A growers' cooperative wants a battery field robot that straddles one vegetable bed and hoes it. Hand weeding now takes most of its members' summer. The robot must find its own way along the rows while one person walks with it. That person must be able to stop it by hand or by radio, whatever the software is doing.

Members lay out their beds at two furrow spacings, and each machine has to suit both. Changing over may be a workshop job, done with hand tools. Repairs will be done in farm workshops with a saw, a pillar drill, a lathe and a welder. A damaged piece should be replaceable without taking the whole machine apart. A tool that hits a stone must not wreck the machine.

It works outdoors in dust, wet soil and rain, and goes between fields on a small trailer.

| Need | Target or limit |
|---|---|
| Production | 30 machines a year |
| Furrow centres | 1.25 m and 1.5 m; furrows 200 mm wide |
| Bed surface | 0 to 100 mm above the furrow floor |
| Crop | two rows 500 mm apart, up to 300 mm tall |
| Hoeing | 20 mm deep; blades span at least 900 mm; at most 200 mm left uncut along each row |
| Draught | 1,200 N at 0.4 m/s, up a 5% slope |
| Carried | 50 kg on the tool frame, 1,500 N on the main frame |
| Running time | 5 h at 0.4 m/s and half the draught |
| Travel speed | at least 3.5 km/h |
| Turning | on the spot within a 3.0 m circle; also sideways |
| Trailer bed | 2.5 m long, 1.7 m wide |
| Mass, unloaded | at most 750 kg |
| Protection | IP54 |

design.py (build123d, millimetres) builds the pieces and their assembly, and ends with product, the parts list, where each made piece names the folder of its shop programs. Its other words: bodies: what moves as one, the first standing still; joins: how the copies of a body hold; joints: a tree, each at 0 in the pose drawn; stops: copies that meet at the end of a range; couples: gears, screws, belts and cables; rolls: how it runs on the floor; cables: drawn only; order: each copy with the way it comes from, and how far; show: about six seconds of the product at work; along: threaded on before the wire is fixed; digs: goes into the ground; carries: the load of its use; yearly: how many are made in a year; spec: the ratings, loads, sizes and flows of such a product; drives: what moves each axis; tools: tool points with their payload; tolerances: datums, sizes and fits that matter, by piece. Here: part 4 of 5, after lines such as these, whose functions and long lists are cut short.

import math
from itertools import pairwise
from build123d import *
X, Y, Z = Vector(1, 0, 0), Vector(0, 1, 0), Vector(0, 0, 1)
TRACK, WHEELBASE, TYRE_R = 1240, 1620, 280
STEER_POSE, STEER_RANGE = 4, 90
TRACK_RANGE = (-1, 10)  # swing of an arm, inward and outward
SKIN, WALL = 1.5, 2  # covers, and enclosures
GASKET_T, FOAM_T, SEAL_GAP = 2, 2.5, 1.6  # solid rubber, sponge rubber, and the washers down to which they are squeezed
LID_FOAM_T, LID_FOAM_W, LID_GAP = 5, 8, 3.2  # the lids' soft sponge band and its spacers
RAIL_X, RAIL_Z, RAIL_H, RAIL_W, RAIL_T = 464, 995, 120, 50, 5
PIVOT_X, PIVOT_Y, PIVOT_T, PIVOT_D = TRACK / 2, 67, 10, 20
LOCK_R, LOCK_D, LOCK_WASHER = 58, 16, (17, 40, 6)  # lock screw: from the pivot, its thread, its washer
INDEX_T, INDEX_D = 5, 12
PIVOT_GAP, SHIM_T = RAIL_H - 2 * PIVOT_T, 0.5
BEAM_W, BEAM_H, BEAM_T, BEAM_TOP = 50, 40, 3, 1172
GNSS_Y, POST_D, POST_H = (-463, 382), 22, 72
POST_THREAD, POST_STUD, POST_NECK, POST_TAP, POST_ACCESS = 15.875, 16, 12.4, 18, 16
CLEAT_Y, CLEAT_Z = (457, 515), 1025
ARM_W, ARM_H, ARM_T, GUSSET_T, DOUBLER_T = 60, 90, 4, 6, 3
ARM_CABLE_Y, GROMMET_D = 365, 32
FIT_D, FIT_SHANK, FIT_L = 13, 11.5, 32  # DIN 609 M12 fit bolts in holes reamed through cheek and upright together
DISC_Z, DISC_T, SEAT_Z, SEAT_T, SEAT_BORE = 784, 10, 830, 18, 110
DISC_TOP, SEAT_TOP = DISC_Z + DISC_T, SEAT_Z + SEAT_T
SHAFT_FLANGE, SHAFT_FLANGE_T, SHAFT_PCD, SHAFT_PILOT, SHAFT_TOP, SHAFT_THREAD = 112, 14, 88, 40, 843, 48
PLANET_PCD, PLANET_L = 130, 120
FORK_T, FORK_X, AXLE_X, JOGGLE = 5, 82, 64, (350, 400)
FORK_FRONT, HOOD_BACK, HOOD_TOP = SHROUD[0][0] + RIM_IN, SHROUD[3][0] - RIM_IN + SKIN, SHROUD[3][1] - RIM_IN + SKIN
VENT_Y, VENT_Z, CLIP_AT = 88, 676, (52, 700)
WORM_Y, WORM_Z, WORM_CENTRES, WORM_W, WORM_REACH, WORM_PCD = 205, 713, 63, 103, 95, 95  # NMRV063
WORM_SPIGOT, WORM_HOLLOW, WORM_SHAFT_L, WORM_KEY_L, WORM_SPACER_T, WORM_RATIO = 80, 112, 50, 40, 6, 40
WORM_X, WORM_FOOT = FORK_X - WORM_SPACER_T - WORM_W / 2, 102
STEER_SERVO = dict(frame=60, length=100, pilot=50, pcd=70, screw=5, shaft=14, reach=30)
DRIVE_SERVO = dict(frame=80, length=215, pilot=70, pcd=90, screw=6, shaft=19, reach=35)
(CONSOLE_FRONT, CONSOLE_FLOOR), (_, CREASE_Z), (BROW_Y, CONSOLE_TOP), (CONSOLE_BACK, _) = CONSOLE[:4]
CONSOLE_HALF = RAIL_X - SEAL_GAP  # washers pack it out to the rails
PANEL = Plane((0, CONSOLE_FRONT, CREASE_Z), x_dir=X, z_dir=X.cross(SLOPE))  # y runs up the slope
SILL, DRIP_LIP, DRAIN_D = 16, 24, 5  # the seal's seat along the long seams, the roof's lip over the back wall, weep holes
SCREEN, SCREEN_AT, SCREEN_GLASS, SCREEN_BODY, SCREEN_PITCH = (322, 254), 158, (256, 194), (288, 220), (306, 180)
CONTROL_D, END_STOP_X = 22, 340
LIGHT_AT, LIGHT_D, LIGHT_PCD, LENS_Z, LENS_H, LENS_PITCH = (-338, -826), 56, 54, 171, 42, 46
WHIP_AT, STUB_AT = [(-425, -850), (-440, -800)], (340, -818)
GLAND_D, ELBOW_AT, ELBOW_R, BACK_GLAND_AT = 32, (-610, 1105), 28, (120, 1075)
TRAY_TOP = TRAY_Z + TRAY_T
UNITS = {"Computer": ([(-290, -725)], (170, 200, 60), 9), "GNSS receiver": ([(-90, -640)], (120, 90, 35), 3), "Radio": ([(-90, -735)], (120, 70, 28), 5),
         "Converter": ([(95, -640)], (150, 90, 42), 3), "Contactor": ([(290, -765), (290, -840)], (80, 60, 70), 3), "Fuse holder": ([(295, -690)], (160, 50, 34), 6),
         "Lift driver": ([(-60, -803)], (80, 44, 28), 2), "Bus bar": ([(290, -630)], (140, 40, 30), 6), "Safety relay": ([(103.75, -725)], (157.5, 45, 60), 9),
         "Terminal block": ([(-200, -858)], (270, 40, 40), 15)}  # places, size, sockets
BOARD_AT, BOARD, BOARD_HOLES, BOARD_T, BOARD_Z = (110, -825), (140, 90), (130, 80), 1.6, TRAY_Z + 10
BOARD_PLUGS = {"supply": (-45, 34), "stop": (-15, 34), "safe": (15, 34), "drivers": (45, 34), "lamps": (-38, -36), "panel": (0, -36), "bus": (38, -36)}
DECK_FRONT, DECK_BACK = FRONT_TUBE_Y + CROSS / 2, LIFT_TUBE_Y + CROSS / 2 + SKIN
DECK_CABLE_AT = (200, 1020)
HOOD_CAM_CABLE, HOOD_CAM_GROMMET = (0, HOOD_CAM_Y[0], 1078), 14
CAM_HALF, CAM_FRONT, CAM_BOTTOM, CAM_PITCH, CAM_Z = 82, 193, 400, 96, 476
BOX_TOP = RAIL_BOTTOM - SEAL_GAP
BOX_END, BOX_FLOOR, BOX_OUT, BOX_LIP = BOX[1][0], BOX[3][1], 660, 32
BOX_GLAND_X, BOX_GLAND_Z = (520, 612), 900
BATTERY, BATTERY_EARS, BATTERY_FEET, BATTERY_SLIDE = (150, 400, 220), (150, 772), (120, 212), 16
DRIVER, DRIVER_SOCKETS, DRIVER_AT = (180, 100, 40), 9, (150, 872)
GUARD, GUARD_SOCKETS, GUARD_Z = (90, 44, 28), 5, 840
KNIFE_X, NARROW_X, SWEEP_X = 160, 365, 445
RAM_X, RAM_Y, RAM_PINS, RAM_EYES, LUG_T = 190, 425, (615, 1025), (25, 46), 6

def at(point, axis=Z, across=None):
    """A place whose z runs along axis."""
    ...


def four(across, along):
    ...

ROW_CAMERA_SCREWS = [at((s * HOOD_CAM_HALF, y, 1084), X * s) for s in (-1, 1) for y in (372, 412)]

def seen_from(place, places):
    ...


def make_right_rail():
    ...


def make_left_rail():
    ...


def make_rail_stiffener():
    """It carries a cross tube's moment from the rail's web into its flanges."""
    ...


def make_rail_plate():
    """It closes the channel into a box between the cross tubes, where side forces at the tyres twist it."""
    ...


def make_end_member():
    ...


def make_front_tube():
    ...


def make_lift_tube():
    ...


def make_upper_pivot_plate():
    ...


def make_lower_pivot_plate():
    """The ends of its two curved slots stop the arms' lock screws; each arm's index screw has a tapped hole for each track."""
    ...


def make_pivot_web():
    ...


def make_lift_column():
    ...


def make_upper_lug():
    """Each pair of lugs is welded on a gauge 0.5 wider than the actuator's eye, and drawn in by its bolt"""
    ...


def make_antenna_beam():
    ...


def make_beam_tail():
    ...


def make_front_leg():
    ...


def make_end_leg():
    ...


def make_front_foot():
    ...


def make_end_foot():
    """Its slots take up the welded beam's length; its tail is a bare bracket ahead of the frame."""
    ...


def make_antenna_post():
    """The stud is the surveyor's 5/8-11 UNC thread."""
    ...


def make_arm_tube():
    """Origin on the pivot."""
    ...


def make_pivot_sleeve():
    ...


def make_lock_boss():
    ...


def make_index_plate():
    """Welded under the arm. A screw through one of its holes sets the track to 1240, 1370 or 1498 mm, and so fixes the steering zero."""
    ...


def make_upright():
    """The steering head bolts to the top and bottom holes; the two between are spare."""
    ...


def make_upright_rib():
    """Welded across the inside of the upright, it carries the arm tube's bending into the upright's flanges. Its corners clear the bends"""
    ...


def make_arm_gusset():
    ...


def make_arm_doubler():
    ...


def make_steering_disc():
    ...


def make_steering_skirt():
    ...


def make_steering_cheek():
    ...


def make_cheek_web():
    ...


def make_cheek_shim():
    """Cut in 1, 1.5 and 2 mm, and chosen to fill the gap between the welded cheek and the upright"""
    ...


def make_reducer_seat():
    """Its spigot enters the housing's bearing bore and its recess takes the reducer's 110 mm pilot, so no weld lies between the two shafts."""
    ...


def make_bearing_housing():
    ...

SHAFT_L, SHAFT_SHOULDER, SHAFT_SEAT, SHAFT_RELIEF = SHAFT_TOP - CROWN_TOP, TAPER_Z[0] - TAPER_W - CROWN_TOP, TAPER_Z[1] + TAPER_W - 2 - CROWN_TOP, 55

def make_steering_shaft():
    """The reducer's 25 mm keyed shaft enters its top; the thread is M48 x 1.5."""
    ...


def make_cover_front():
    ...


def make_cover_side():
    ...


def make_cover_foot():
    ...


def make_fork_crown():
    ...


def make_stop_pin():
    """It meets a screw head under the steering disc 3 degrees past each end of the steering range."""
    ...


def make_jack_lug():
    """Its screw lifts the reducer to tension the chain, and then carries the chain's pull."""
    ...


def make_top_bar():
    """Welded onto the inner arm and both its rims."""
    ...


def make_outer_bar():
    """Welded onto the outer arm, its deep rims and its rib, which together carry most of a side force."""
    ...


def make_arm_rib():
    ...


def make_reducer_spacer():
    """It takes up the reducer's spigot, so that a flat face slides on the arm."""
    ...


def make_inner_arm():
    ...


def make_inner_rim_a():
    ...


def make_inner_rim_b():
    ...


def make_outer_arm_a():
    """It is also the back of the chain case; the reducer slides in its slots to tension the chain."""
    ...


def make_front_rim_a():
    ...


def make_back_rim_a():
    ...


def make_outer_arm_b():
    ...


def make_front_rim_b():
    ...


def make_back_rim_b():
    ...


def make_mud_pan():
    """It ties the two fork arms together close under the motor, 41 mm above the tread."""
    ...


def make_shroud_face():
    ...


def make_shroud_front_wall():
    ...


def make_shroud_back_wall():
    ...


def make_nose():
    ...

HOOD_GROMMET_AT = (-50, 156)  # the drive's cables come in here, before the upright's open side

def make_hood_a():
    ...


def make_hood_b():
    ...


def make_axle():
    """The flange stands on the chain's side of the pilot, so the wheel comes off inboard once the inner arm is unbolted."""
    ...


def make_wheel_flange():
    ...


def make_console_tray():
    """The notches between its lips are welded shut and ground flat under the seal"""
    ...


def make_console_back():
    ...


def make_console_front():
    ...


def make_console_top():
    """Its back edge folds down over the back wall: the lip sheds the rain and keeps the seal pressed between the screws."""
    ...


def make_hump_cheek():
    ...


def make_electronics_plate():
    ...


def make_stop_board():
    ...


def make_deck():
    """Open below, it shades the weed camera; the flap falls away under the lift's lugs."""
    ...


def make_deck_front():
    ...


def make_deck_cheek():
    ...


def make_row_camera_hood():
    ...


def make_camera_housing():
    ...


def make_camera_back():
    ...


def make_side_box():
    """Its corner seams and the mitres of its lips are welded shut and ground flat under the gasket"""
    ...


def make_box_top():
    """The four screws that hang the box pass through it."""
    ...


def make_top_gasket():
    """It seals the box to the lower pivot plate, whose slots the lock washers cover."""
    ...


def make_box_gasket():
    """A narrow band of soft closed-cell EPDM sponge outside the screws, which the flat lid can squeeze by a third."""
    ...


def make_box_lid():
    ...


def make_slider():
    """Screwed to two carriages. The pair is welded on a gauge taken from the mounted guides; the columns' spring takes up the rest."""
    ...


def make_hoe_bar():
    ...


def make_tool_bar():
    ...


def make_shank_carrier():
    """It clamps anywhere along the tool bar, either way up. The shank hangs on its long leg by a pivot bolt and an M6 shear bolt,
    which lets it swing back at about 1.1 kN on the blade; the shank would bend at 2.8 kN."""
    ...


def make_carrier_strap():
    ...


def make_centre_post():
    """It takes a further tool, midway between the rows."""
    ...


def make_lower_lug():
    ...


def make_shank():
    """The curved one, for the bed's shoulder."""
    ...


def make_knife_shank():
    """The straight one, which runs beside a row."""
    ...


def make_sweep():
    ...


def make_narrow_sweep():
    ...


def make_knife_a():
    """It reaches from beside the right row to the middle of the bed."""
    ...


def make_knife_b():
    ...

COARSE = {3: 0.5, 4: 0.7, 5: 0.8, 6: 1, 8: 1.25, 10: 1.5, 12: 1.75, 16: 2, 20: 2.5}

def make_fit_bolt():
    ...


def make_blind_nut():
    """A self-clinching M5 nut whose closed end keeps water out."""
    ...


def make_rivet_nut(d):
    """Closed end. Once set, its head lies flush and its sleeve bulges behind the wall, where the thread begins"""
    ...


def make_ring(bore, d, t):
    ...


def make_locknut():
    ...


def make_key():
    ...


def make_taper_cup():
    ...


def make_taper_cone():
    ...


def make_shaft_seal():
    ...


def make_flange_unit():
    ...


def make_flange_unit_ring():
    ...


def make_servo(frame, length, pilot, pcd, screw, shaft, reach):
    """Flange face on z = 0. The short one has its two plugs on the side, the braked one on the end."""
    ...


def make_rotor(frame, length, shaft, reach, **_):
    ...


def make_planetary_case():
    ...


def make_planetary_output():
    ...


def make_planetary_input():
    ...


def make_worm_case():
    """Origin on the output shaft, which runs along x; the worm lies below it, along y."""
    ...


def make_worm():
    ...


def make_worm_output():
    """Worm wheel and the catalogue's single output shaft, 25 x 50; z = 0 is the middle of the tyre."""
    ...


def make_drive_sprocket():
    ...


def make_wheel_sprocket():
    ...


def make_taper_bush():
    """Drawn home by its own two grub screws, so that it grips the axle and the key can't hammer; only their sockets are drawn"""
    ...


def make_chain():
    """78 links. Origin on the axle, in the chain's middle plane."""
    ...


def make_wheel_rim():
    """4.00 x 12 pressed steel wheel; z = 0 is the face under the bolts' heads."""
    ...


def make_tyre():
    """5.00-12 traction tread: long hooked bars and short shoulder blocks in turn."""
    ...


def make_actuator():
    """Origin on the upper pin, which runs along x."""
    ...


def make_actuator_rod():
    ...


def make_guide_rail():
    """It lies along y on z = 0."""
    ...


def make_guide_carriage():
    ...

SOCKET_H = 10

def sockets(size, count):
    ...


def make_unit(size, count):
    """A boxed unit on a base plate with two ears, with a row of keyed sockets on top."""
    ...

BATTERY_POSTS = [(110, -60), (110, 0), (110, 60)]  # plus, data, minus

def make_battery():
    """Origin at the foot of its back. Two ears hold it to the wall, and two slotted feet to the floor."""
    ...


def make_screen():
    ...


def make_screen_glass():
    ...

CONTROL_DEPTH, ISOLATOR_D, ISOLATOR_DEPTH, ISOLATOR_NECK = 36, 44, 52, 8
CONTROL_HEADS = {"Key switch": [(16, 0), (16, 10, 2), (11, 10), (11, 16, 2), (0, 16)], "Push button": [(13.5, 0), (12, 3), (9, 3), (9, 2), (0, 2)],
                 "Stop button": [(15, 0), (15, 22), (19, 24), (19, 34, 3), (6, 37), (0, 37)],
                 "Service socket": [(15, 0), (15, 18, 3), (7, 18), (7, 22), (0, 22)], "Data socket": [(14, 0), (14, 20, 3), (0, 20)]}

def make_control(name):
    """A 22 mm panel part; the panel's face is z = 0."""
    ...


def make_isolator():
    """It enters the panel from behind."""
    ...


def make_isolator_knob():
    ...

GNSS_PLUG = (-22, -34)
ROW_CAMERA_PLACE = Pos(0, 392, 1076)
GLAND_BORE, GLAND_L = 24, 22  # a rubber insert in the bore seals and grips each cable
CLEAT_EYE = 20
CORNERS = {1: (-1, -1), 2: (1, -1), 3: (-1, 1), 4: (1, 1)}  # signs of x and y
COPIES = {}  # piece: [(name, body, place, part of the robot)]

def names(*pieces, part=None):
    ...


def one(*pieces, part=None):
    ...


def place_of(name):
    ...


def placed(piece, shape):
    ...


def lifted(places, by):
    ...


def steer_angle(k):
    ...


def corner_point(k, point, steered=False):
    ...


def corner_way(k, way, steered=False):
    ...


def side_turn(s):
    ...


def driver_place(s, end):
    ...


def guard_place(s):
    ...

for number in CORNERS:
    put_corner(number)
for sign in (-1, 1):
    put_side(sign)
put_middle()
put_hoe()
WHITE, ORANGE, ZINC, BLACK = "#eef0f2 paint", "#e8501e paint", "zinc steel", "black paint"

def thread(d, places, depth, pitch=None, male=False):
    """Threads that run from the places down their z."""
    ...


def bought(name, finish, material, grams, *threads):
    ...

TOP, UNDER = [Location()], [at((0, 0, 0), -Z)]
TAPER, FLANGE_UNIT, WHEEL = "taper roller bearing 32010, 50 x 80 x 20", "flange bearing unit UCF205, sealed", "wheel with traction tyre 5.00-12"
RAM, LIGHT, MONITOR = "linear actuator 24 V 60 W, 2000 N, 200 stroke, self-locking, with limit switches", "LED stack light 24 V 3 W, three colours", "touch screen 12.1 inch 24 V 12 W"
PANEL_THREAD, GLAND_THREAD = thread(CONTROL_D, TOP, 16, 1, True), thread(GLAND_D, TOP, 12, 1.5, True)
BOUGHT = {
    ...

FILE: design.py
    "Upright bolt": bought(f"fit bolt DIN 609 M12 x {FIT_L}, 8.8", "blackened steel", "steel", 46, thread(12, lifted(TOP, -FIT_SHANK), FIT_L - FIT_SHANK, male=True)),
    "Lid spacer": bought("spacer washer 5.3 x 10 x 3.2", ZINC, "steel", 1),
    "Wheel rim": bought(WHEEL, "#8f9295 paint", "steel", 3900), "Tyre": bought(WHEEL, "black rubber", "rubber", 6800),
    "Actuator": bought(RAM, "aluminium", "aluminium", 2100), "Actuator rod": bought(RAM, "stainless steel", "stainless steel", 450),
    "Battery": bought("LiFePO4 battery 48 V 50 Ah, with protection board, thermistor and 80 A fuse", "dark grey paint", "steel", 22000),
    "Servo driver": bought("two-channel servo driver 48 V, 60 A and 25 A peak, CAN, brake output", BLACK, "aluminium", 900),
    "Computer": bought("fanless navigation computer 24 V 40 W", "dark grey paint", "aluminium", 1900),
    "GNSS receiver": bought("dual-antenna RTK receiver with inertial unit 24 V 4 W", "#2f5f9f paint", "aluminium", 400),
    "Radio": bought("4G modem and two-channel remote-stop receiver 24 V 5 W", BLACK, "aluminium", 280),
    "Converter": bought("DC converter 48 V to 24 V 15 A, fused", "aluminium", "aluminium", 750),
    "Contactor": bought("DC contactor 200 A, 24 V coil with economiser, mirror contact, precharge resistor", "black plastic", "PA6", 520),
    "Fuse holder": bought("fuse holder with a 150 A, two 80 A and a 15 A fuse, 58 V", "black plastic", "PA6", 320),
    "Bus bar": bought("covered two-pole bus bar 250 A, six M8 studs", "black plastic", "PA6", 300),
    "Safety relay": bought("two-channel safety relay 24 V 2 W, three force-guided contacts 6 A, monitored reset, feedback loop", "#e6c419 plastic", "PA6", 260),
    "Terminal block": bought("plug-in terminal block 24 V, 15 keyed sockets, fused outlets", "grey plastic", "PA6", 300),
    "Charge guard": bought("charge inlet guard 58 V with a 25 A fuse, reverse-blocking diode and pilot relay", BLACK, "aluminium", 180),
    "Lift driver": bought("H-bridge driver 24 V 10 A, CAN", BLACK, "aluminium", 120),
    # Screen, panel parts and stack light come with their own panel seals
    "Screen": bought(MONITOR, "#1d2430 plastic", "aluminium", 2100, thread(4, [at((*q, 0), -Z) for q in four(*SCREEN_PITCH)], 7.5)),
    "Screen glass": bought(MONITOR, "#56647c plastic", "glass", 180),
    "Key switch": bought("key switch 22 mm 24 V", "#27355f plastic", "PA6", 55, PANEL_THREAD),
    "Push button": bought("push button 22 mm 24 V, lit ring", "stainless steel", "stainless steel", 35, PANEL_THREAD),
    "Isolator": bought("battery isolator switch 48 V 150 A", "black plastic", "PA6", 160, thread(CONTROL_D, lifted(TOP, ISOLATOR_NECK), ISOLATOR_NECK + WALL, 1, True)),
    "Isolator knob": bought("bezel nut M22 x 1 with the isolator's knob", "#9c2538 plastic", "PA6", 25, thread(CONTROL_D, UNDER, ISOLATOR_NECK + 2, 1)),
    "Stop button": bought("emergency stop button 22 mm, two break contacts", "#b0343c plastic", "PA6", 70, PANEL_THREAD),
    "End stop button": bought("emergency stop button 22 mm, two break contacts, sealed rear cap with two cable entries", "#b0343c plastic", "PA6", 80, PANEL_THREAD),
    "Service socket": bought("capped CAN service socket 22 mm", "black plastic", "PA6", 35, PANEL_THREAD),
    "Data socket": bought("capped USB socket 22 mm", "black plastic", "PA6", 40, PANEL_THREAD),
    "Panel nut": bought("panel nut M22 x 1", "nickel", "brass", 8, thread(CONTROL_D, UNDER, 4, 1)),
    "Stack light": bought(LIGHT, "white plastic", "ABS", 300), "Green lens": bought(LIGHT, "#12b545 plastic", "PC", 25),
    "Amber lens": bought(LIGHT, "#e8781c plastic", "PC", 25), "Red lens": bought(LIGHT, "#b81f3c plastic", "PC", 25),
    "Whip antenna": bought("4G whip antenna on a magnet foot", "black plastic", "steel", 45),
    "Stub antenna": bought("remote control antenna, M8 bulkhead", "black plastic", "ABS", 20, thread(8, TOP, 12, male=True)),
    "GNSS antenna": bought("multi-band GNSS survey antenna, 5/8-11 socket", "white plastic", "ASA", 450, thread(POST_THREAD, UNDER, 19, 2.309)),
    "Weed camera": bought("weed camera with lens and ring light 24 V 15 W", BLACK, "aluminium", 900, thread(4, [at((x, 0, z), -Y) for x, z in four(CAM_PITCH, CAM_PITCH)], 9)),
    "Row camera": bought("row camera 24 V 3 W", BLACK, "aluminium", 260, thread(4, lifted(seen_from(ROW_CAMERA_PLACE, ROW_CAMERA_SCREWS), -WALL), 8)),
    "Gland": bought("cable gland M32 x 1.5 with a multi-hole insert", "black plastic", "PA6", 35, GLAND_THREAD),
    "Elbow": bought("elbow cable gland M32 x 1.5 with a multi-hole insert", "black plastic", "PA6", 50, GLAND_THREAD),
    "Charge socket": bought("capped charging socket 58 V 20 A with pilot contact, M32 x 1.5", "black plastic", "PA6", 60, GLAND_THREAD),
    "Gland seal": bought("sealing washer for an M32 gland", "black rubber", "rubber EPDM", 1), "Console seal": bought("self-adhesive closed-cell EPDM foam strip, 2.5 mm", "black rubber", "foam", 25),
    "Bolt seal": bought("rubber washer 16 x 30 x 2", "black rubber", "rubber EPDM", 1),
    "Gland nut": bought("gland nut M32 x 1.5", "black plastic", "PA6", 7, thread(GLAND_D, UNDER, 6, 1.5)),
    "Arm grommet": bought("grommet for a 32 mm hole", "black rubber", "rubber EPDM", 5), "Deck grommet": bought("grommet for a 20 mm hole", "black rubber", "rubber EPDM", 2),
    "Hood grommet": bought("split sealing grommet for a 32 mm hole in 1.5 mm sheet", "black rubber", "rubber EPDM", 5),
    "Camera grommet": bought("grommet for a 14 mm hole", "black rubber", "rubber EPDM", 1), "Cable cleat": bought("cable cleat with a brass M6 insert", "black plastic", "PA6", 7, thread(6, UNDER, 9))}


# ---------------------------------------------------------------- joins
def pairs(kind, part, *listed):
    """Joins each copy of the first piece of a pair to each copy of the second."""
    return [[p, q, kind] for a, b in listed for p in names(a, part=part) for q in names(b, part=part)]


def hand_of(k):
    return "B" if CORNERS[k][0] == CORNERS[k][1] else "A"


def rim_nuts(k):
    """Each fork rim with the clinch nuts that take the covers' screws."""
    large, small, hand = names("Rim nut", part=k), names("Shroud nut", part=k), hand_of(k)
    return {f"Inner rim {'B' if hand == 'A' else 'A'}": large[:2], f"Front rim {hand}": large[2:4] + small[1:], f"Back rim {hand}": large[4:] + small[:1]}


def corner_joins(k):
    outer, front, back = (f"{piece} {hand_of(k)}" for piece in ("Outer arm", "Front rim", "Back rim"))
    return [*pairs("weld", k, ("Pivot sleeve", "Arm tube"), ("Lock boss", "Arm tube"), ("Index plate", "Arm tube"), ("Upright", "Arm tube"), ("Arm gusset", "Arm tube"), ("Arm gusset", "Upright"), ("Arm doubler", "Arm tube"),  # MIG
                   ("Upright rib", "Upright"), ("Steering skirt", "Steering disc"), ("Steering cheek", "Steering disc"), ("Cheek web", "Steering cheek"), ("Cheek web", "Steering disc"), ("Wheel flange", "Axle"), ("Stop pin", "Fork crown"), ("Jack lug", outer),
                   (front, outer), (back, outer), ("Inner rim A", "Inner arm"), ("Inner rim B", "Inner arm"), ("Arm rib", outer),
                   *[("Top bar", piece) for piece in ("Inner arm", "Inner rim A", "Inner rim B")], *[("Outer bar", piece) for piece in (outer, front, back, "Arm rib")],
                   ("Cover side", "Cover front"), ("Cover foot", "Cover front"), ("Cover foot", "Cover side"), ("Shroud front wall", "Shroud face"), ("Shroud back wall", "Shroud face")),  # TIG, ground flush
            *pairs("press", k, ("Steering bearing outer ring", "Bearing housing"), ("Shaft seal", "Bearing housing"),
                   ("Axle key", "Axle"),  # a tap fit in its keyway, shut in by the sprocket
                   ("Steering reducer output", "Steering shaft")),  # a push fit: the key carries the torque and the reducer's own bearings hold it in
            *[[packer, one(rim, part=k), "glue"] for packer, rim in zip(names("Shroud packer", part=k), (back, front, front))],
            *[[nut, one(rim, part=k), "press"] for rim, nuts in rim_nuts(k).items() for nut in nuts],
            *pairs("clamp", k, ("Steering reducer input", "Steering motor rotor"), ("Drive reducer worm", "Drive motor rotor"), ("Taper bush", "Axle")),
            *pairs("snap", k, ("Arm grommet", "Arm tube"), ("Hood grommet", f"Hood {hand_of(k)}"))]


def side_joins(s):
    side, rail = ("side", s), "Right rail" if s > 0 else "Left rail"
    return [*pairs("weld", side, ("Upper pivot plate", rail), ("Lower pivot plate", rail), ("Pivot web", "Upper pivot plate"), ("Pivot web", "Lower pivot plate"), ("Rail stiffener", rail), ("Rail plate", rail)),
            *[[one(piece), one(rail), "weld"] for piece in ("Front tube", "Lift tube", "End member")], [one("Lift column", part=side), "Lift tube-1", "weld"],
            *pairs("weld", side, ("Box top", "Side box")),
            *[[nut, one("Box top" if place_of(nut).position.Z > BOX_TOP - BOX_LIP else "Side box", part=side), "press"] for nut in names("Blind nut", "Battery stud", "Driver stud", part=side)],
            *pairs("crimp", side, ("Large rivet nut", rail)), *pairs("glue", side, ("Top gasket", "Box top"), ("Box gasket", "Box lid"))]


JOINS = [*[j for k in CORNERS for j in corner_joins(k)], *side_joins(-1), *side_joins(1),
         *pairs("weld", None, ("Upper lug", "Lift tube"), ("Beam tail", "Antenna beam"), ("Front leg", "Antenna beam"), ("Front leg", "Front foot"), ("End leg", "Beam tail"), ("End leg", "End foot"),
                ("Deck front", "Deck"), ("Deck cheek", "Deck"), ("Camera back", "Camera housing"), ("Console back", "Console tray"), ("Console top", "Console front"), ("Hump cheek", "Console front"),
                ("Hump cheek", "Console top"), ("Slider", "Hoe bar"), ("Slider", "Tool bar"), ("Centre post", "Tool bar"), ("Lower lug", "Hoe bar")),
         *pairs("press", None, ("Plate standoff", "Console tray"), ("Board standoff", "Electronics plate"), ("Unit nut", "Electronics plate"), ("Deck nut", "Deck")),
         *[[nut, host, "press"] for part, host in (("tray", "Console tray-1"), ("back", "Console back-1"), ("cover", "Console top-1")) for nut in names("Blind nut", part=part)],
         *[[nut, one("Front tube" if place_of(nut).position.Y < 0 else "Lift tube"), "crimp"] for nut in names("Rivet nut", "Large rivet nut", part="middle")],
         *pairs("snap", None, ("Deck grommet", "Deck front"), ("Camera grommet", "Row camera hood")), *pairs("glue", None, ("Console seal", "Console front"), ("Console seal", "Console top")), *pairs("magnet", None, ("Whip antenna", "Console top"))]


# ---------------------------------------------------------------- order of assembly
def start(*copies):
    return [{"put": list(copies)}]


def bring(copies, way, travel=80):
    return [{"put": copies if isinstance(copies, list) else [copies], "from": tuple(round(v, 5) for v in Vector(way).normalized()), "travel": travel}]


def home(copies, travel=40, sense=1):
    """Each copy comes along its own z; those that come the same way share a step."""
    ways = {}
    for name in copies:
        ways.setdefault(tuple(round(v, 5) + 0 for v in Plane(place_of(name)).z_dir * sense), []).append(name)
    return [step for way, same in ways.items() for step in bring(same, way, travel)]


def tucked(copies, travel, *before):
    """One at a time, for places in a corner: each of `before` gives a further move outward from the copy's position."""
    moves = lambda place: [Plane(place).z_dir * travel, *[Vector(move(place.position)) for move in before]]
    return [{"put": [name], "path": [tuple(round(v, 3) for v in move) for move in moves(place_of(name))]} for name in copies]


def inboard(by):
    return lambda q: X * -math.copysign(1, q.X) * by


def group(name, *steps):
    return [{"group": name, "steps": sum(steps, [])}]


def fork_steps(k):
    n, first = lambda *pieces: names(*pieces, part=k), lambda piece: one(piece, part=k)
    out, back, hand = corner_way(k, X, True), corner_way(k, Y, True), hand_of(k)

    def bearing(side, way):
        return (bring([n("Wheel bearing housing")[side], n("Wheel bearing inner ring")[side]], way) + home(n("Bearing bolt")[4 * side:][:4]) + home(n("Bearing nut")[4 * side:][:4]))

    rim = lambda piece: f"@{piece.lower()} {k}" if piece in rim_nuts(k) else first(piece)
    return [*[step for piece, nuts in rim_nuts(k).items() for step in group(f"{piece.lower()} {k}", start(first(piece)), tucked(nuts, 8, lambda q: out * 80))],
            *group(f"outer arm {k}", start(first(f"Outer arm {hand}")), bring(n("Jack lug"), -out), bring(rim(f"Front rim {hand}"), out), bring(rim(f"Back rim {hand}"), out),
                   bring(n("Outer bar"), -out, 100), bring(n("Arm rib"), out), bearing(1, out)),
            *group(f"inner arm {k}", start(first("Inner arm")), *[bring(rim(f"Inner rim {h}"), -out) for h in "AB"], bring(n("Top bar"), Z),
                   bearing(0, -out), bring(n("Cable cleat"), out), home(n("Cleat screw"))),
            *group(f"gearmotor {k}", start(*n("Drive reducer", "Drive reducer worm", "Drive reducer output")), bring(n("Drive motor", "Drive motor rotor"), -back), home(n("Drive motor screw"), 220), home(n("Clamp screw")[1:], 60), bring(n("Reducer spacer"), out)),
            *group(f"axle {k}", start(first("Axle")), bring(n("Wheel flange"), out, 150)),
            *group(f"shroud {k}", start(first("Shroud face")), bring(n("Shroud front wall"), -out), bring(n("Shroud back wall"), -out)),
            *group(f"fork {k}", start(first("Fork crown")), bring(n("Stop pin"), Z), bring(n("Steering shaft"), Z), home(n("Shaft screw")),
                   bring(f"@outer arm {k}", out), home(n("Crown bolt")[2:]), bring(f"@gearmotor {k}", -out, 260), home(n("Drive reducer washer")), home(n("Drive reducer bolt"), 70),
                   home(n("Jack nut")), home(n("Jack screw")), bring(n("Mud pan"), -Z), home(n("Pan bolt")[2:], 60), bring(f"@axle {k}", -out, 260),
                   bring(n("Wheel rim", "Tyre"), -out, 220), home(n("Wheel bolt"), 80), bring(f"@inner arm {k}", -out, 120), home(n("Crown bolt")[:2]), home(n("Pan bolt")[:2]),
                   [step for nut, way in zip(n("Pan nut"), (-1, 1) * 2) for step in tucked([nut], 40, lambda q: back * 260 * way)],
                   [step for screw in n("Set screw") for step in tucked([screw], 12, lambda q, s=screw: out * (60 if s in n("Set screw")[2:] else -60))],
                   bring(n("Axle key"), Z, 15), bring(n("Drive sprocket", "Wheel sprocket", "Taper bush"), out), home(n("Sprocket screw"), 20), [{"put": n("Chain"), "in_place": "wound"}],
                   bring(n("Shroud packer"), out), bring(f"@shroud {k}", out), home(n("Shroud screw")), bring(n("Nose"), -back, 100), home(n("Nose screw"), 90), bring(n(f"Hood {hand}"), back, 200), home(n("Hood screw", "Hood grommet")))]


def corner_steps(k):
    n, first = lambda *pieces: names(*pieces, part=k), lambda piece: one(piece, part=k)
    out, back = corner_way(k, X), corner_way(k, Y)
    taper = lambda i: [n("Steering bearing outer ring")[i], n("Steering bearing inner ring")[i]]
    return [*fork_steps(k),
            *group(f"housing {k}", start(first("Bearing housing")), bring(taper(0), -Z), bring(n("Shaft seal"), -Z), bring(taper(1), Z)),
            *group(f"corner {k}", start(first("Steering disc")), bring(n("Steering skirt"), -Z), bring(n("Steering cheek"), Z), bring(n("Cheek web"), Z, 300), home(n("Stop screw")),
                   bring(f"@housing {k}", -Z, 120), home(n("Housing screw")), bring(f"@fork {k}", -Z, 130), bring(n("Locknut"), Z), bring(n("Reducer seat"), Z, 120), home(n("Seat screw")),
                   bring(n("Steering reducer", "Steering reducer output", "Steering reducer input"), Z, 120), home(n("Reducer screw"), 130),
                   bring(n("Steering motor", "Steering motor rotor"), Z), home(n("Steering motor screw"), 120), home(n("Clamp screw")[:1], 70)),
            *group(f"cover {k}", start(first("Cover front")), bring(n("Cover side")[0], -out), bring(n("Cover side")[1], out), bring(n("Cover foot"), -Z)),
            *group(f"leg {k}", start(*n("Arm tube")), bring(n("Pivot sleeve"), Z, 120), bring(n("Lock boss"), -Z), bring(n("Index plate"), -Z), bring(n("Upright"), -back), bring(n("Arm gusset"), -Z, 130),
                   bring(n("Upright rib"), -back, 100), bring(n("Arm doubler")[0], -out), bring(n("Arm doubler")[1], out), home(n("Arm grommet")),
                   bring(f"@corner {k}", -back, 250), bring(n("Cheek shim"), Z, 230), home(n("Upright bolt")), home(n("Upright nut"), 25), bring(f"@cover {k}", -back, 400), home(n("Cover screw"), 20)),
            *bring(f"@leg {k}", out, 300), *bring(n("Pivot shim"), out), *home(n("Pivot bolt"), 160), *home(n("Pivot nut")),
            *tucked(n("Index screw"), 25, lambda q: back * -170, lambda q: Z * 150), *home(n("Lock washer")), *home(n("Lock screw"))]


def box_steps(s):
    n = lambda *pieces: names(*pieces, part=("side", s))
    way_out = lambda q: (0, -0.4 * q.Y, 0.4 * (760 - q.Z)), inboard(-220)
    return [*group(f"side box {s}", start(*n("Side box")), home(n("Battery stud", "Driver stud"), sense=-1), bring(n("Box top"), Z), tucked(n("Blind nut"), 20, *way_out),
                   home(n("Gland seal")), home(n("Gland", "Charge socket")), tucked(n("Gland nut"), 20, *way_out), bring(n("Top gasket", "Bolt seal"), Z), home(n("Box spacer"))),
            *bring(f"@side box {s}", -Z, 120), *tucked(n("Box rail bolt", "Box plate bolt"), 40, *way_out),
            {"put": n("Servo driver", "Charge guard"), "path": [(s * 30, 0, 0), (0, 0, -28), (s * 200, 0, 0)]}, *home(n("Driver nut"), 210),
            {"put": n("Battery"), "path": [(s * BATTERY_SLIDE, 0, 0), (0, 0, 34), (s * 30, 0, 0), (0, 0, 10), (s * 200, 0, 0)]}, *home(n("Battery nut")[:2], 210), *tucked(n("Battery nut")[2:], 70, inboard(-120)),
            *group(f"lid {s}", start(*n("Box lid")), bring(n("Box gasket"), X * -s), home(n("Lid spacer"))), *bring(f"@lid {s}", X * s), *home(n("Lid screw"))]


def frame_steps():
    plates = [step for s in (-1, 1) for piece in ("Rail stiffener", "Rail plate", "Lower pivot plate", "Pivot web", "Upper pivot plate") for step in bring(names(piece, part=("side", s)), X * s)]
    cleats = [step for s in (-1, 1) for step in bring(names("Cable cleat", part=("side", s)), X * -s) + home(names("Cleat screw", part=("side", s)), 60)]
    return [*start("Left rail-1"), *bring(names("Front tube", "Lift tube", "End member"), X), *bring("Right rail-1", X), *plates,
            *bring(names("Lift column"), -Z), *bring(names("Upper lug"), Y), *cleats, *tucked(names("Rivet nut"), 30, lambda q: Z * 200), *home(names("Large rivet nut"), 120)]


def tine_steps(s, x):
    n = lambda *pieces: names(*pieces, part=("tine", s * x))
    return [*group(f"tine {s * x}", start(*n("Shank carrier")), bring(n("Shank", "Knife shank"), X * s), home(n("Shank bolt", "Shear bolt")), home(n("Shank nut", "Shear nut")),
                   bring(n("Sweep", "Narrow sweep", "Knife A", "Knife B"), -Z), home(n("Sweep screw")), home(n("Carrier bolt"), 100)),
            *bring(f"@tine {s * x}", -Y, 300), *bring(n("Carrier strap"), Y), *home(n("Carrier nut"))]


def hoe_steps():
    return [*home(names("Guide rail")), *home(names("Guide screw")), *bring(names("Guide carriage"), -Z, 440),
            *group("hoe", start("Tool bar-1"), bring("Slider-1", -X, 240), bring("Slider-2", X, 240), bring("Hoe bar-1", Z, 160), bring(names("Centre post"), -Y), bring(names("Lower lug"), Y),
                   [step for x in (SWEEP_X, NARROW_X, KNIFE_X) for s in (-1, 1) for step in tine_steps(s, x)]),
            *bring("@hoe", -Z, 440), *home(names("Carriage screw"), 25), *bring(names("Actuator", "Actuator rod"), Y, 120),
            *home(names("Upper actuator bolt", "Lower actuator bolt"), 80), *tucked(names("Actuator nut"), 35, lambda q: Y * 150)]


def deck_steps():
    return [*group("weed camera", start("Camera housing-1"), bring("Camera back-1", Y), bring("Weed camera-1", Z, 620), home(names("Camera screw"))),
            *bring("@weed camera", -Y), *home(names("Housing back screw")),
            *group("row camera", start("Row camera hood-1"), home(["Camera grommet-1"]), bring("Row camera-1", -Z), home(names("Row camera screw"))),
            *group("deck", start("Deck-1"), bring("Deck front-1", -Y), bring("Deck cheek-1", -Z), home(names("Deck nut")), home(["Deck grommet-1"]), bring("@row camera", Z), home(names("Row hood screw"), 80)),
            *bring("@deck", Z, 380), *tucked(names("Deck screw")[:2], 40, lambda q: Z * -320), *home(names("Deck screw")[2:]),
            *group("antenna beam", start("Antenna beam-1"), bring("Beam tail-1", Y), bring(names("Front leg", "End leg"), -Z), bring(names("Front foot", "End foot"), -Z),
                   bring(names("Antenna post"), Z), home(names("Post screw"), 70), bring(names("GNSS antenna"), Z)),
            *bring("@antenna beam", Z, 120), *tucked(names("Front foot bolt"), 70, inboard(-150)), *home(names("End foot washer")), *home(names("End foot bolt")), *tucked(names("End foot nut"), 30, lambda q: Y * -100, inboard(-80)),
            *home(names("End stop button"), 50), *home(names("Panel nut", part="end"), 120)]


def console_steps():
    tray = lambda *pieces: names(*pieces, part="tray")
    return [*group("electronics", start("Electronics plate-1"), home(names("Board standoff"), sense=-1), home(names("Unit nut")), bring(names(*UNITS, "Stop board"), Z), home(names("Unit screw", "Board screw"), 90)),
            *group("console tray", start("Console tray-1"), bring("Console back-1", Y), home(names("Blind nut", part="back"), 60), tucked(tray("Blind nut"), 15, inboard(100)), home(names("Plate standoff"), sense=-1), home(tray("Gland seal")), home(tray("Gland", "Elbow")),
                   home(tray("Gland nut"), 90), bring("@electronics", Z, 340), home(names("Plate screw"), 340)),
            *bring("@console tray", Z, 260), *bring(names("Console packer"), -Z, 200), *home(names("Console bolt"), 60), *home(names("Console nut"), 90),
            *group("console cover", start("Console front-1"), bring("Console top-1", -Z, 30), bring("Hump cheek-1", -X), bring("Hump cheek-2", X), [{"put": ["Console seal-1"], "path": [(0, 0, -DRIP_LIP - 6), (0, 210, -210)]}],
                   home(names("Seal spacer", "Blind nut", part="cover"), 60), bring("Isolator-1", -PANEL.z_dir, 80),
                   bring(names("Screen", "Screen glass"), PANEL.z_dir), home(names("Screen screw"), 50), home(names(*CONTROL_HEADS, "Isolator knob"), 50), home(names("Panel nut", part="middle")),
                   bring(names("Stack light", "Green lens", "Amber lens", "Red lens"), Z), home(names("Light screw"), 20), bring(names("Whip antenna", "Stub antenna"), Z), home(names("Stub nut"))),
            {"put": ["@console cover"], "path": [(0, 0, DRIP_LIP + 6), (0, -210, 190)]}, *home(names("Console screw"))]


ORDER = [*frame_steps(), *hoe_steps(), *console_steps(), *deck_steps(), *[s for k in CORNERS for s in corner_steps(k)], *box_steps(-1), *box_steps(1)]


# ---------------------------------------------------------------- cables
def cable(d, *points):
    """Through (body, point) pairs or bare points on the frame; a third item fixes the direction there."""
    points = [q if isinstance(q[0], str) else ("frame", q) for q in (tuple(q) for q in points)]
    spots = [Vector(q[1]) for q in points]
    ways = [(b - a).normalized() for a, b in pairwise(spots)]
    return {"d": d, "finish": "black rubber", "through": [[q[0], tuple(round(v, 1) for v in spot), tuple(round(v, 3) for v in Vector(q[2] if len(q) > 2 else a + b).normalized())]
                                                          for q, spot, a, b in zip(points, spots, ways[:1] + ways, ways + ways[-1:])]}


def lead(d, a, b, *between):
    """From one socket to another, each a place that faces out."""
    return cable(d, ("frame", a.position, Plane(a).z_dir), *between, ("frame", b.position, -Plane(b).z_dir))


def straight(a, b):
    """Two points of the frame between which a cable runs straight, as through a gland."""
    return [("frame", q, Vector(b) - Vector(a)) for q in (a, b)]


def socket(piece, k, copy=0):
    spots, size, count = UNITS[piece]
    return Pos(*spots[copy], TRAY_TOP) * Pos(*sockets(size, count)[k], size[2] + SOCKET_H)


def guard_socket(s, k):
    return guard_place(s) * Pos(*sockets(GUARD, GUARD_SOCKETS)[k], GUARD[2] + SOCKET_H)


def driver_socket(s, end, k):
    return driver_place(s, end) * Pos(*sockets(DRIVER, DRIVER_SOCKETS)[k], DRIVER[2] + SOCKET_H)


def battery_post(s, k):
    return side_turn(s) * Pos(RAIL_X + WALL, 0, BOX_FLOOR + WALL) * Pos(*BATTERY_POSTS[k if s > 0 else 2 - k], BATTERY[2] + SOCKET_H)


def board_plug(name):
    """The top of a header: the power ones, along the far edge, are the taller."""
    x, y = BOARD_PLUGS[name]
    return Pos(*BOARD_AT, BOARD_Z + BOARD_T) * Pos(x, y, 12 if y > 0 else 7)


def control_back(name):
    return place_of(name) * at((0, 0, -(ISOLATOR_DEPTH if name == "Isolator-1" else CONTROL_DEPTH)), -Z)


def inside(d, a, b):
    """A lead inside the console, in a loop over the units."""
    middle = (a.position + b.position) / 2
    return lead(d, a, b, (middle.X, max(middle.Y, -770), max(middle.Z, 985)))


def to_cover(d, a, b):
    """A lead to the console's cover. Its service loop lets the cover be lifted off and stood on the tray's sill while it is unplugged."""
    aside = b.position.X - math.copysign(260, b.position.X + 1)
    return lead(d, a, b, ((a.position.X + aside) / 2, -650, 1000), (aside, -625, 1050), ((b.position.X + aside) / 2, -650, 1100))


BUNDLE, ELBOW_X = four(10, 10), CONSOLE_HALF + SEAL_GAP + 6
CORNER_BUNDLE = [(8, 0, 6, -16), (6, -8, 2.5, -7), (12, 0, -5.5, 4), (6, 8, 2.5, 15)]  # diameter, place in gland and grommet, lane over the upright
COIL_R, COIL_Y, COIL_TOP, COIL_PITCH, COIL_TURNS = 38, 184, 1040, 52, 2.5


def service_coil(drop):
    """The wheel's two cables are retractile inside the upright, in spiral wrap: the coil pays out as the fork steers, and draws the slack back. Points and directions."""
    turns = [k * math.pi / 2 for k in range(round(4 * COIL_TURNS) + 1)]
    return [((COIL_R * math.sin(a), COIL_Y - COIL_R * math.cos(a), COIL_TOP - drop - COIL_PITCH * a / math.tau),
             (math.cos(a), math.sin(a), -COIL_PITCH / math.tau / COIL_R)) for a in turns]


def corner_cables(k):
    """Steering power and encoder, then wheel power with brake, and wheel encoder. They slide in the arm's grommets when the track is set."""
    (sx, sy), found = CORNERS[k], []
    arm = lambda *q, way=None: (f"arm {k}", corner_point(k, q), *([corner_way(k, way)] if way else []))
    fork = lambda *q, way=None: (f"fork {k}", corner_point(k, q, True), *([corner_way(k, way, True)] if way else []))
    for i, (d, u, v, x) in enumerate(CORNER_BUNDLE):
        plug, gland = driver_socket(sx, sy, DRIVER_SOCKETS - 1 - i), Vector(sx * (BOX_GLAND_X[1] + u), 0, BOX_GLAND_Z + v)
        run = [("frame", plug.position, X * sx), *straight(gland + Y * sy * (BOX_END - 16), gland + Y * sy * (BOX_END + GLAND_L)),
               arm(u, ARM_CABLE_Y + v, RAIL_Z - ARM_H / 2 - 3, way=Z), arm(u, ARM_CABLE_Y + v, RAIL_Z + ARM_H / 2 + 3, way=Z), arm(x, 335, 1102), arm(x, 262, 1120, way=-Y)]
        side = -1 if i % 2 else 1
        if i < 2:
            run += [arm(-11 * side, 150, 1080), arm(-11 * side, 48, SEAT_TOP + PLANET_L + STEER_SERVO["length"] - 11, way=-Y)]
        else:
            lane, z, plug_y = -FORK_X + CLEAT_EYE + 1, CLIP_AT[1] + side * (9.5 - d / 2), WORM_Y - WORM_REACH - DRIVE_SERVO["length"] - 22
            turn = (WORM_X + 17 * side - lane) / 2
            hole = (HOOD_GROMMET_AT[0], HOOD_GROMMET_AT[1] - side * (10 - d / 2))
            run += [arm(-25, COIL_Y + 15, 1100), arm(-COIL_R, COIL_Y - 15, 1062 - 6 * side), *[arm(*spot, way=way) for spot, way in service_coil(6 * side)], arm(-27 - 7 * side, COIL_Y + 19 * side, 860 + 15 * side),
                    *[fork(*hole, height, way=-Z) for height in (HOOD_TOP + 8, HOOD_TOP - 30)], fork(lane + 16, 136 - 5 * side, z + 12),
                    fork(lane + 5, 98, z, way=-Y), *[fork(lane, y, z, way=-Y) for y in (64, -70)], fork(lane, plug_y - 8, 680), fork(lane + turn, plug_y - 8 - turn, 658, way=X),
                    fork(WORM_X + 17 * side, plug_y, WORM_Z - WORM_CENTRES, way=Y)]
        found.append(cable(d, *run))
    return found


def side_cables(s):
    """Battery plus and minus, switched bus and the control line run between console and side box; short leads go on inside the box."""
    found = []
    k = (s + 1) // 2
    ends = [(socket("Bus bar", k), battery_post(s, 0)), (socket("Bus bar", 3 + k), battery_post(s, 2)), (socket("Fuse holder", 4 + k), driver_socket(s, -1, 0)), (socket("Terminal block", 5 + k), driver_socket(s, -1, 3))]
    for (u, v), (a, b), d in zip(BUNDLE, ends, (8, 8, 8, 7)):
        y, z, x = ELBOW_AT[0] + u, ELBOW_AT[1] + v, s * (ELBOW_X + ELBOW_R - u)
        bend = (ELBOW_R - u) * math.sqrt(0.5)
        found.append(lead(d, a, b, (s * 365, -665 + 2 * u, 1075 + 2 * v), *straight((s * (CONSOLE_HALF - 16), y, z), (s * ELBOW_X, y, z)),
                          (s * (ELBOW_X + bend), ELBOW_AT[0] + ELBOW_R - bend, z), ("frame", (x, ELBOW_AT[0] + ELBOW_R, z), Y),
                          (s * (505 - u), -530, z - 5), (s * (534 - u), -480 + v, 1050), (s * (534 - u), -465 + v, 955),
                          *straight((s * (BOX_GLAND_X[0] - u), -BOX_END - GLAND_L, BOX_GLAND_Z + v), (s * (BOX_GLAND_X[0] - u), 16 - BOX_END, BOX_GLAND_Z + v)), (s * (570 - u), -290, 880 + v)))
    links = [(8, driver_socket(s, -1, 1), driver_socket(s, 1, 0), 860), (5, driver_socket(s, -1, 4), driver_socket(s, 1, 3), 875), (5, driver_socket(s, 1, 4), guard_socket(s, 3), 890),
             (4, guard_socket(s, 2), battery_post(s, 1), 850), *[(8, battery_post(s, 2), driver_socket(s, end, 2), 820) for end in (-1, 1)],
             (5, guard_socket(s, 0), battery_post(s, 0), 815), (5, guard_socket(s, 1), battery_post(s, 2), 830)]
    found += [lead(d, a, b, (s * 572, (a.position.Y + b.position.Y) / 2, z)) for d, a, b, z in links]
    charger = at((s * BOX_GLAND_X[0], BOX_END + SEAL_GAP - 12, BOX_GLAND_Z), -Y)
    return found + [lead(9, charger, guard_socket(s, 4), (s * 560, 290, 912), (s * 585, 90, 912))]

def outside_cables():
    """Antennas, cameras, the lift and the far end's stop buttons, all through the gland in the console's back."""
    def leaving(u, v):
        x, z = BACK_GLAND_AT[0] + u, BACK_GLAND_AT[1] + v
        return [(x, -650, z - 15), *straight((x, CONSOLE_BACK - 16, z), (x, CONSOLE_BACK + GLAND_L, z))]

    plugs = [at((GNSS_PLUG[0], y + GNSS_PLUG[1], BEAM_TOP + POST_H - 8), -Z) for y in GNSS_Y]
    x, z = DECK_CABLE_AT
    left, right = map(control_back, names("End stop button"))
    return [lead(5, socket("GNSS receiver", 1), plugs[0], *leaving(-7, 3), (70, -490, 1140), (20, -490, 1186)),
            lead(5, socket("GNSS receiver", 2), plugs[1], *leaving(0, 7), (40, -450, 1100), (-36, -380, 1120), (-32, -300, 1140), (-32, 250, 1140), (-34, 325, 1175)),
            lead(6, socket("Computer", 4), at(Vector(HOOD_CAM_CABLE) + Y * 27, -Y), *leaving(-5, -5), (100, -490, 1058), *straight((88, -420, 1045), (34, 190, 1045)), ("frame", Vector(HOOD_CAM_CABLE) - Y * 8, Y)),
            lead(6, socket("Computer", 5), Pos(0, CAM_FRONT + SKIN + 44.5, CAM_Z + 58 + SOCKET_H), *leaving(5, -6), *straight((140, -524, 1059), (x - 15, -524, z + 10)), *straight((x, DECK_FRONT - 3, z), (x, DECK_FRONT + 8, z)),
                 (60, 120, 1022), ("frame", (0, 238, 980), -Z)),
            lead(7, socket("Lift driver", 1), at((RAM_X, RAM_Y + 76, RAM_PINS[1] - 36), Y), *leaving(7, 2), (240, -480, 1066), (390, -420, 1056),
                 *straight((RAIL_X - CLEAT_EYE - 1, -280, CLEAT_Z), (RAIL_X - CLEAT_EYE - 1, CLEAT_Y[1] + 20, CLEAT_Z)), (360, 640, 1045), (240, 620, 1035)),
            lead(5, socket("Safety relay", 8), right * Pos(4, 0), *leaving(0, 0), (232, -466, 1060), (387, -413, 1049),
                 *straight((RAIL_X - CLEAT_EYE - 1, -280, CLEAT_Z - 7), (RAIL_X - CLEAT_EYE - 1, CLEAT_Y[1] + 20, CLEAT_Z - 7))),
            lead(5, right * Pos(-4, 0), left, (290, 762, 970), *straight((220, 795, 948), (-220, 795, 948)), (-290, 762, 970))]


def console_cables():
    under = lambda spot, depth: at((*spot, CONSOLE_TOP - depth), -Z)
    terminal, relay = lambda k: socket("Terminal block", k), lambda k: socket("Safety relay", k)
    isolator = [control_back("Isolator-1") * Pos(x, 0) for x in (-11, 11)]
    runs = [(10, socket("Fuse holder", 1), socket("Contactor", 0)), (10, socket("Contactor", 1), socket("Contactor", 0, 1)), (10, socket("Contactor", 1, 1), socket("Fuse holder", 3)),
            (5, socket("Fuse holder", 2), socket("Converter", 0)), (5, socket("Bus bar", 5), socket("Converter", 1)), (6, socket("Converter", 2), terminal(0)),
            (6, terminal(1), socket("Computer", 0)), (6, terminal(2), board_plug("supply")), (4, terminal(3), relay(0)), (6, terminal(4), board_plug("drivers")), (6, terminal(7), socket("Lift driver", 0)),
            (5, terminal(8), board_plug("panel")), (4, terminal(13), relay(6)), (5, terminal(14), board_plug("stop")),
            (4, relay(2), socket("Radio", 4)), *[(5, relay(4 + k), socket("Contactor", 2, k)) for k in (0, 1)], (6, relay(7), board_plug("safe")),
            (5, board_plug("bus"), socket("Computer", 1)), (5, socket("Computer", 2), socket("GNSS receiver", 0)), (5, socket("Computer", 6), socket("Radio", 0))]
    cover = [(10, socket("Bus bar", 2), isolator[0]), (10, socket("Fuse holder", 0), isolator[1]), (5, relay(1), control_back("Stop button-1")), (4, relay(3), control_back("Push button-3")),
             (5, board_plug("lamps"), under(LIGHT_AT, 0)), (6, socket("Computer", 3), PANEL.location * at((0, SCREEN_AT - 60, -38 - SOCKET_H), -Z)), (3, socket("Radio", 3), under(STUB_AT, 12)),
             *[(4, terminal(9 + k), control_back(name)) for k, name in enumerate(("Key switch-1", "Push button-1", "Push button-2", "Service socket-1"))],
             *[(4, socket("Computer", 7 + k), control_back(name)) for k, name in enumerate(names("Data socket"))]]
    whips = [lead(3, socket("Radio", 1 + i), at((x - 15, y, CONSOLE_TOP + 3), -X), (-390, -660, 1085), *straight((16 - CONSOLE_HALF, ELBOW_AT[0], ELBOW_AT[1]), (-ELBOW_X, ELBOW_AT[0], ELBOW_AT[1])),
                  (-ELBOW_X - 19.8, ELBOW_AT[0] + 8.2, ELBOW_AT[1]), ("frame", (-ELBOW_X - ELBOW_R, ELBOW_AT[0] + ELBOW_R, ELBOW_AT[1]), Y), (-498, -555, 1135), (-490, -600, 1162 + 4 * i), (-482, y + 50, 1164 + 4 * i))
             for i, (x, y) in enumerate(WHIP_AT)]
    return [inside(*run) for run in runs] + [to_cover(*run) for run in cover] + whips


# ---------------------------------------------------------------- axes
INDEX_OUT = 10 * 360


def corner_joints(k):
    (sx, sy), point, way = CORNERS[k], lambda *q: tuple(corner_point(k, q, True)), lambda v: tuple(corner_way(k, v, True))
    across, pose = tuple(X.rotate(Axis.Z, steer_angle(k))), steer_angle(k)
    hinge = lambda name, on, moves, spot, axis, **more: {"name": f"{name} {k}", "type": "hinge", "on": on if on == "frame" else f"{on} {k}", "moves": f"{moves} {k}", "at": spot, "axis": axis, **more}
    return [{"name": f"index {k}", "type": "screw", "on": "frame", "moves": f"index {k}", "at": tuple(place_of(one("Index screw", part=k)).position), "axis": (0, 0, 1),
             "pitch": COARSE[INDEX_D], "range": (0, INDEX_OUT), "comes_out": True},
            hinge("track", "frame", "arm", (sx * PIVOT_X, sy * PIVOT_Y, RAIL_Z), (0, 0, -sx * sy), range=TRACK_RANGE, after={f"index {k}": INDEX_OUT},
                  holds_by=[one("Lock boss", part=k), one("Lower pivot plate", part=("side", sx))]),
            hinge("steer", "arm", "fork", point(0, 0, DISC_Z), (0, 0, 1), range=(-STEER_RANGE - pose, STEER_RANGE - pose)),
            hinge("steering rotor", "arm", "steering rotor", point(0, 0, SEAT_TOP + PLANET_L), (0, 0, 1)),
            hinge("wheel", "fork", "wheel", point(0, 0, TYRE_R), across),
            hinge("drive shaft", "fork", "drive shaft", point(WORM_X, WORM_Y, WORM_Z), across),
            hinge("drive rotor", "fork", "drive rotor", point(WORM_X, WORM_Y, WORM_Z - WORM_CENTRES), way(Y))]


def corner_couples(k):
    n = lambda *pieces: names(*pieces, part=k)
    return [{"follows": f"steering rotor {k}", "drive": f"steer {k}", "ratio": 100, "between": n("Steering reducer input", "Steering reducer output"), "unit": True},
            {"follows": f"drive shaft {k}", "drive": f"wheel {k}", "between": n("Drive sprocket", "Wheel sprocket"), "belt": n("Chain")[0]},  # 23 to 12 teeth
            {"follows": f"drive rotor {k}", "drive": f"drive shaft {k}", "ratio": WORM_RATIO, "between": n("Drive reducer worm", "Drive reducer output"), "unit": True}]


def corner_drives(k):
    """Steering: 1.27 N m x 100 x 0.94. Wheel: 3.2 N m x 40 x 0.72 x 23 / 12 x 0.97, 2440 N in all, at 4.1 km/h. The drivers limit the peaks."""
    return [{"joint": f"steer {k}", "by": names("Steering motor", "Steering motor rotor", part=k), "rated": 119, "peak": 240, "speed": 180},
            {"joint": f"wheel {k}", "by": names("Drive motor", "Drive motor rotor", part=k), "rated": 171, "peak": 280, "speed": 235, "brake": True}]


def steering(angle):
    """Every fork to its angle from straight ahead."""
    return {f"steer {k}": angle(*signs) - steer_angle(k) for k, signs in CORNERS.items()}


SPIN = round(math.degrees(math.atan2(WHEELBASE, TRACK)))
DRAUGHT = {"Sweep": 300, "Knife A": 200, "Knife B": 200, "Narrow sweep": 100}  # newtons on each blade in hard soil, 1200 in all
BODIES = {"frame": []}
for name, body, _, _ in (c for found in COPIES.values() for c in found):
    BODIES.setdefault(body, []).append(name)
MADE_THREADS = {"Antenna post": thread(POST_THREAD, [Pos(0, 0, POST_H + POST_STUD)], 12, 2.309, True), "Steering shaft": thread(SHAFT_THREAD, [Pos(0, 0, SHAFT_L)], 12, 1.5, True)}

if __name__ == "__main__":
    assembly = Compound(children=[
        *placed("Right rail", make_right_rail()),  # Right rail
        *placed("Left rail", make_left_rail()),  # Left rail
        *placed("Rail stiffener", make_rail_stiffener()),  # Rail stiffener
        *placed("Rail plate", make_rail_plate()),  # Rail plate
        *placed("End member", make_end_member()),  # End member
        *placed("Front tube", make_front_tube()),  # Front tube
        *placed("Lift tube", make_lift_tube()),  # Lift tube
        *placed("Pivot web", make_pivot_web()),  # Pivot web
        *placed("Lift column", make_lift_column()),  # Lift column
        *placed("Upper lug", make_upper_lug()),  # Upper lug
        *placed("Antenna beam", make_antenna_beam()),  # Antenna beam
        *placed("Beam tail", make_beam_tail()),  # Beam tail
        *placed("Front leg", make_front_leg()),  # Front leg
        *placed("End leg", make_end_leg()),  # End leg
        *placed("Front foot", make_front_foot()),  # Front foot
        *placed("End foot", make_end_foot()),  # End foot
        *placed("Arm gusset", make_arm_gusset()),  # Arm gusset
        *placed("Arm doubler", make_arm_doubler()),  # Arm doubler
        *placed("Upright", make_upright()),  # Upright
        *placed("Upright rib", make_upright_rib()),  # Upright rib
        *placed("Steering disc", make_steering_disc()),  # Steering disc
        *placed("Steering skirt", make_steering_skirt()),  # Steering skirt
        *placed("Steering cheek", make_steering_cheek()),  # Steering cheek
        *placed("Cheek web", make_cheek_web()),  # Cheek web
        *placed("Cheek shim", make_cheek_shim()),  # Cheek shim
        *placed("Reducer seat", make_reducer_seat()),  # Reducer seat
        *placed("Fork crown", make_fork_crown()),  # Fork crown
        *placed("Top bar", make_top_bar()),  # Top bar
        *placed("Outer bar", make_outer_bar()),  # Outer bar
        *placed("Arm rib", make_arm_rib()),  # Arm rib
        *placed("Reducer spacer", make_reducer_spacer()),  # Reducer spacer
        *placed("Inner rim A", make_inner_rim_a()),  # Inner rim A
        *placed("Inner rim B", make_inner_rim_b()),  # Inner rim B
        *placed("Front rim A", make_front_rim_a()),  # Front rim A
        *placed("Front rim B", make_front_rim_b()),  # Front rim B
        *placed("Back rim A", make_back_rim_a()),  # Back rim A
        *placed("Back rim B", make_back_rim_b()),  # Back rim B
        *placed("Mud pan", make_mud_pan()),  # Mud pan
        *placed("Slider", make_slider()),  # Slider
        *placed("Hoe bar", make_hoe_bar()),  # Hoe bar
        *placed("Tool bar", make_tool_bar()),  # Tool bar
        *placed("Shank carrier", make_shank_carrier()),  # Shank carrier
        *placed("Carrier strap", make_carrier_strap()),  # Carrier strap
        *placed("Centre post", make_centre_post()),  # Centre post
        *placed("Lower lug", make_lower_lug()),  # Lower lug
        *placed("Upper pivot plate", make_upper_pivot_plate()),  # Upper pivot plate
        *placed("Lower pivot plate", make_lower_pivot_plate()),  # Lower pivot plate
        *placed("Arm tube", make_arm_tube()),  # Arm tube
        *placed("Pivot sleeve", make_pivot_sleeve()),  # Pivot sleeve
        *placed("Lock boss", make_lock_boss()),  # Lock boss
        *placed("Index plate", make_index_plate()),  # Index plate
        *placed("Inner arm", make_inner_arm()),  # Inner arm
        *placed("Outer arm A", make_outer_arm_a()),  # Outer arm A
        *placed("Outer arm B", make_outer_arm_b()),  # Outer arm B
        *placed("Stop pin", make_stop_pin()),  # Stop pin
        *placed("Jack lug", make_jack_lug()),  # Jack lug
        *placed("Cover front", make_cover_front()),  # Cover front
        *placed("Cover side", make_cover_side()),  # Cover side
        *placed("Cover foot", make_cover_foot()),  # Cover foot
        *placed("Shroud face", make_shroud_face()),  # Shroud face
        *placed("Shroud front wall", make_shroud_front_wall()),  # Shroud front wall
        *placed("Shroud back wall", make_shroud_back_wall()),  # Shroud back wall
        *placed("Nose", make_nose()),  # Nose
        *placed("Hood A", make_hood_a()),  # Hood A
        *placed("Hood B", make_hood_b()),  # Hood B
        *placed("Console tray", make_console_tray()),  # Console tray
        *placed("Console back", make_console_back()),  # Console back
        *placed("Console front", make_console_front()),  # Console front
        *placed("Console top", make_console_top()),  # Console top
        *placed("Hump cheek", make_hump_cheek()),  # Hump cheek
        *placed("Deck", make_deck()),  # Deck
        *placed("Deck front", make_deck_front()),  # Deck front
        *placed("Deck cheek", make_deck_cheek()),  # Deck cheek
        *placed("Row camera hood", make_row_camera_hood()),  # Row camera hood
        *placed("Camera housing", make_camera_housing()),  # Camera housing
        *placed("Camera back", make_camera_back()),  # Camera back
        *placed("Side box", make_side_box()),  # Side box
        *placed("Box top", make_box_top()),  # Box top
        *placed("Box lid", make_box_lid()),  # Box lid
        *placed("Bearing housing", make_bearing_housing()),  # Bearing housing
        *placed("Steering shaft", make_steering_shaft()),  # Steering shaft
        *placed("Axle", make_axle()),  # Axle
        *placed("Wheel flange", make_wheel_flange()),  # Wheel flange
        *placed("Shank", make_shank()),  # Shank
        *placed("Knife shank", make_knife_shank()),  # Knife shank
        *placed("Sweep", make_sweep()),  # Sweep
        *placed("Narrow sweep", make_narrow_sweep()),  # Narrow sweep
        *placed("Knife A", make_knife_a()),  # Knife A
        *placed("Knife B", make_knife_b()),  # Knife B
        *placed("Antenna post", make_antenna_post()),  # Antenna post
        *placed("Electronics plate", make_electronics_plate()),  # Electronics plate
        *placed("Box gasket", make_box_gasket()),  # Box gasket
        *placed("Top gasket", make_top_gasket()),  # Top gasket
        *placed("Stop board", make_stop_board()),  # Stop board
        *placed("Steering reducer", make_planetary_case()),  # Steering reducer
        *placed("Steering reducer output", make_planetary_output()),  # Steering reducer output
        *placed("Steering reducer input", make_planetary_input()),  # Steering reducer input
        *placed("Steering motor", make_servo(**STEER_SERVO)),  # Steering motor
        *placed("Steering motor rotor", make_rotor(**STEER_SERVO)),  # Steering motor rotor
        *placed("Drive reducer", make_worm_case()),  # Drive reducer
        *placed("Drive reducer worm", make_worm()),  # Drive reducer worm
        *placed("Drive reducer output", make_worm_output()),  # Drive reducer output
        *placed("Drive motor", make_servo(**DRIVE_SERVO)),  # Drive motor
        *placed("Drive motor rotor", make_rotor(**DRIVE_SERVO)),  # Drive motor rotor
        *placed("Steering bearing outer ring", make_taper_cup()),  # Steering bearing outer ring
        *placed("Steering bearing inner ring", make_taper_cone()),  # Steering bearing inner ring
        *placed("Wheel bearing housing", make_flange_unit()),  # Wheel bearing housing
        *placed("Wheel bearing inner ring", make_flange_unit_ring()),  # Wheel bearing inner ring
        *placed("Shaft seal", make_shaft_seal()),  # Shaft seal
        *placed("Locknut", make_locknut()),  # Locknut
        *placed("Lock washer", make_ring(*LOCK_WASHER)),  # Lock washer
        *placed("Pivot shim", make_ring(PIVOT_D + 0.1, 28, SHIM_T)),  # Pivot shim
        *placed("Upright bolt", make_fit_bolt()),  # Upright bolt
        *placed("Lid spacer", make_ring(5.3, 10, LID_GAP)),  # Lid spacer
        *placed("Blind nut", make_blind_nut()),  # Blind nut
        *placed("Rivet nut", make_rivet_nut(6)),  # Rivet nut
        *placed("Large rivet nut", make_rivet_nut(8)),  # Large rivet nut
        *placed("Axle key", make_key()),  # Axle key
        *placed("Drive sprocket", make_drive_sprocket()),  # Drive sprocket
        *placed("Wheel sprocket", make_wheel_sprocket()),  # Wheel sprocket
        *placed("Taper bush", make_taper_bush()),  # Taper bush
        *placed("Chain", make_chain()),  # Chain
        *placed("Wheel rim", make_wheel_rim()),  # Wheel rim
        *placed("Tyre", make_tyre()),  # Tyre
        *placed("Actuator", make_actuator()),  # Actuator
        *placed("Actuator rod", make_actuator_rod()),  # Actuator rod
        *placed("Guide rail", make_guide_rail()),  # Guide rail
        *placed("Guide carriage", make_guide_carriage()),  # Guide carriage
        *placed("Battery", make_battery()),  # Battery
        *placed("Servo driver", make_unit(DRIVER, DRIVER_SOCKETS)),  # Servo driver
        *placed("Charge guard", make_unit(GUARD, GUARD_SOCKETS)),  # Charge guard
        *placed("Computer", make_unit(*UNITS["Computer"][1:])),  # Computer
        *placed("GNSS receiver", make_unit(*UNITS["GNSS receiver"][1:])),  # GNSS receiver
        *placed("Radio", make_unit(*UNITS["Radio"][1:])),  # Radio
        *placed("Converter", make_unit(*UNITS["Converter"][1:])),  # Converter
        *placed("Contactor", make_unit(*UNITS["Contactor"][1:])),  # Contactor
        *placed("Fuse holder", make_unit(*UNITS["Fuse holder"][1:])),  # Fuse holder
        *placed("Lift driver", make_unit(*UNITS["Lift driver"][1:])),  # Lift driver
        *placed("Bus bar", make_unit(*UNITS["Bus bar"][1:])),  # Bus bar
        *placed("Safety relay", make_unit(*UNITS["Safety relay"][1:])),  # Safety relay
        *placed("Terminal block", make_unit(*UNITS["Terminal block"][1:])),  # Terminal block
        *placed("Screen", make_screen()),  # Screen
        *placed("Screen glass", make_screen_glass()),  # Screen glass
        *placed("Key switch", make_control("Key switch")),  # Key switch
        *placed("Push button", make_control("Push button")),  # Push button
        *placed("Isolator", make_isolator()),  # Isolator
        *placed("Isolator knob", make_isolator_knob()),  # Isolator knob
        *placed("Stop button", make_control("Stop button")),  # Stop button
        *placed("End stop button", make_control("Stop button")),  # End stop button
        *placed("Service socket", make_control("Service socket")),  # Service socket
        *placed("Data socket", make_control("Data socket")),  # Data socket
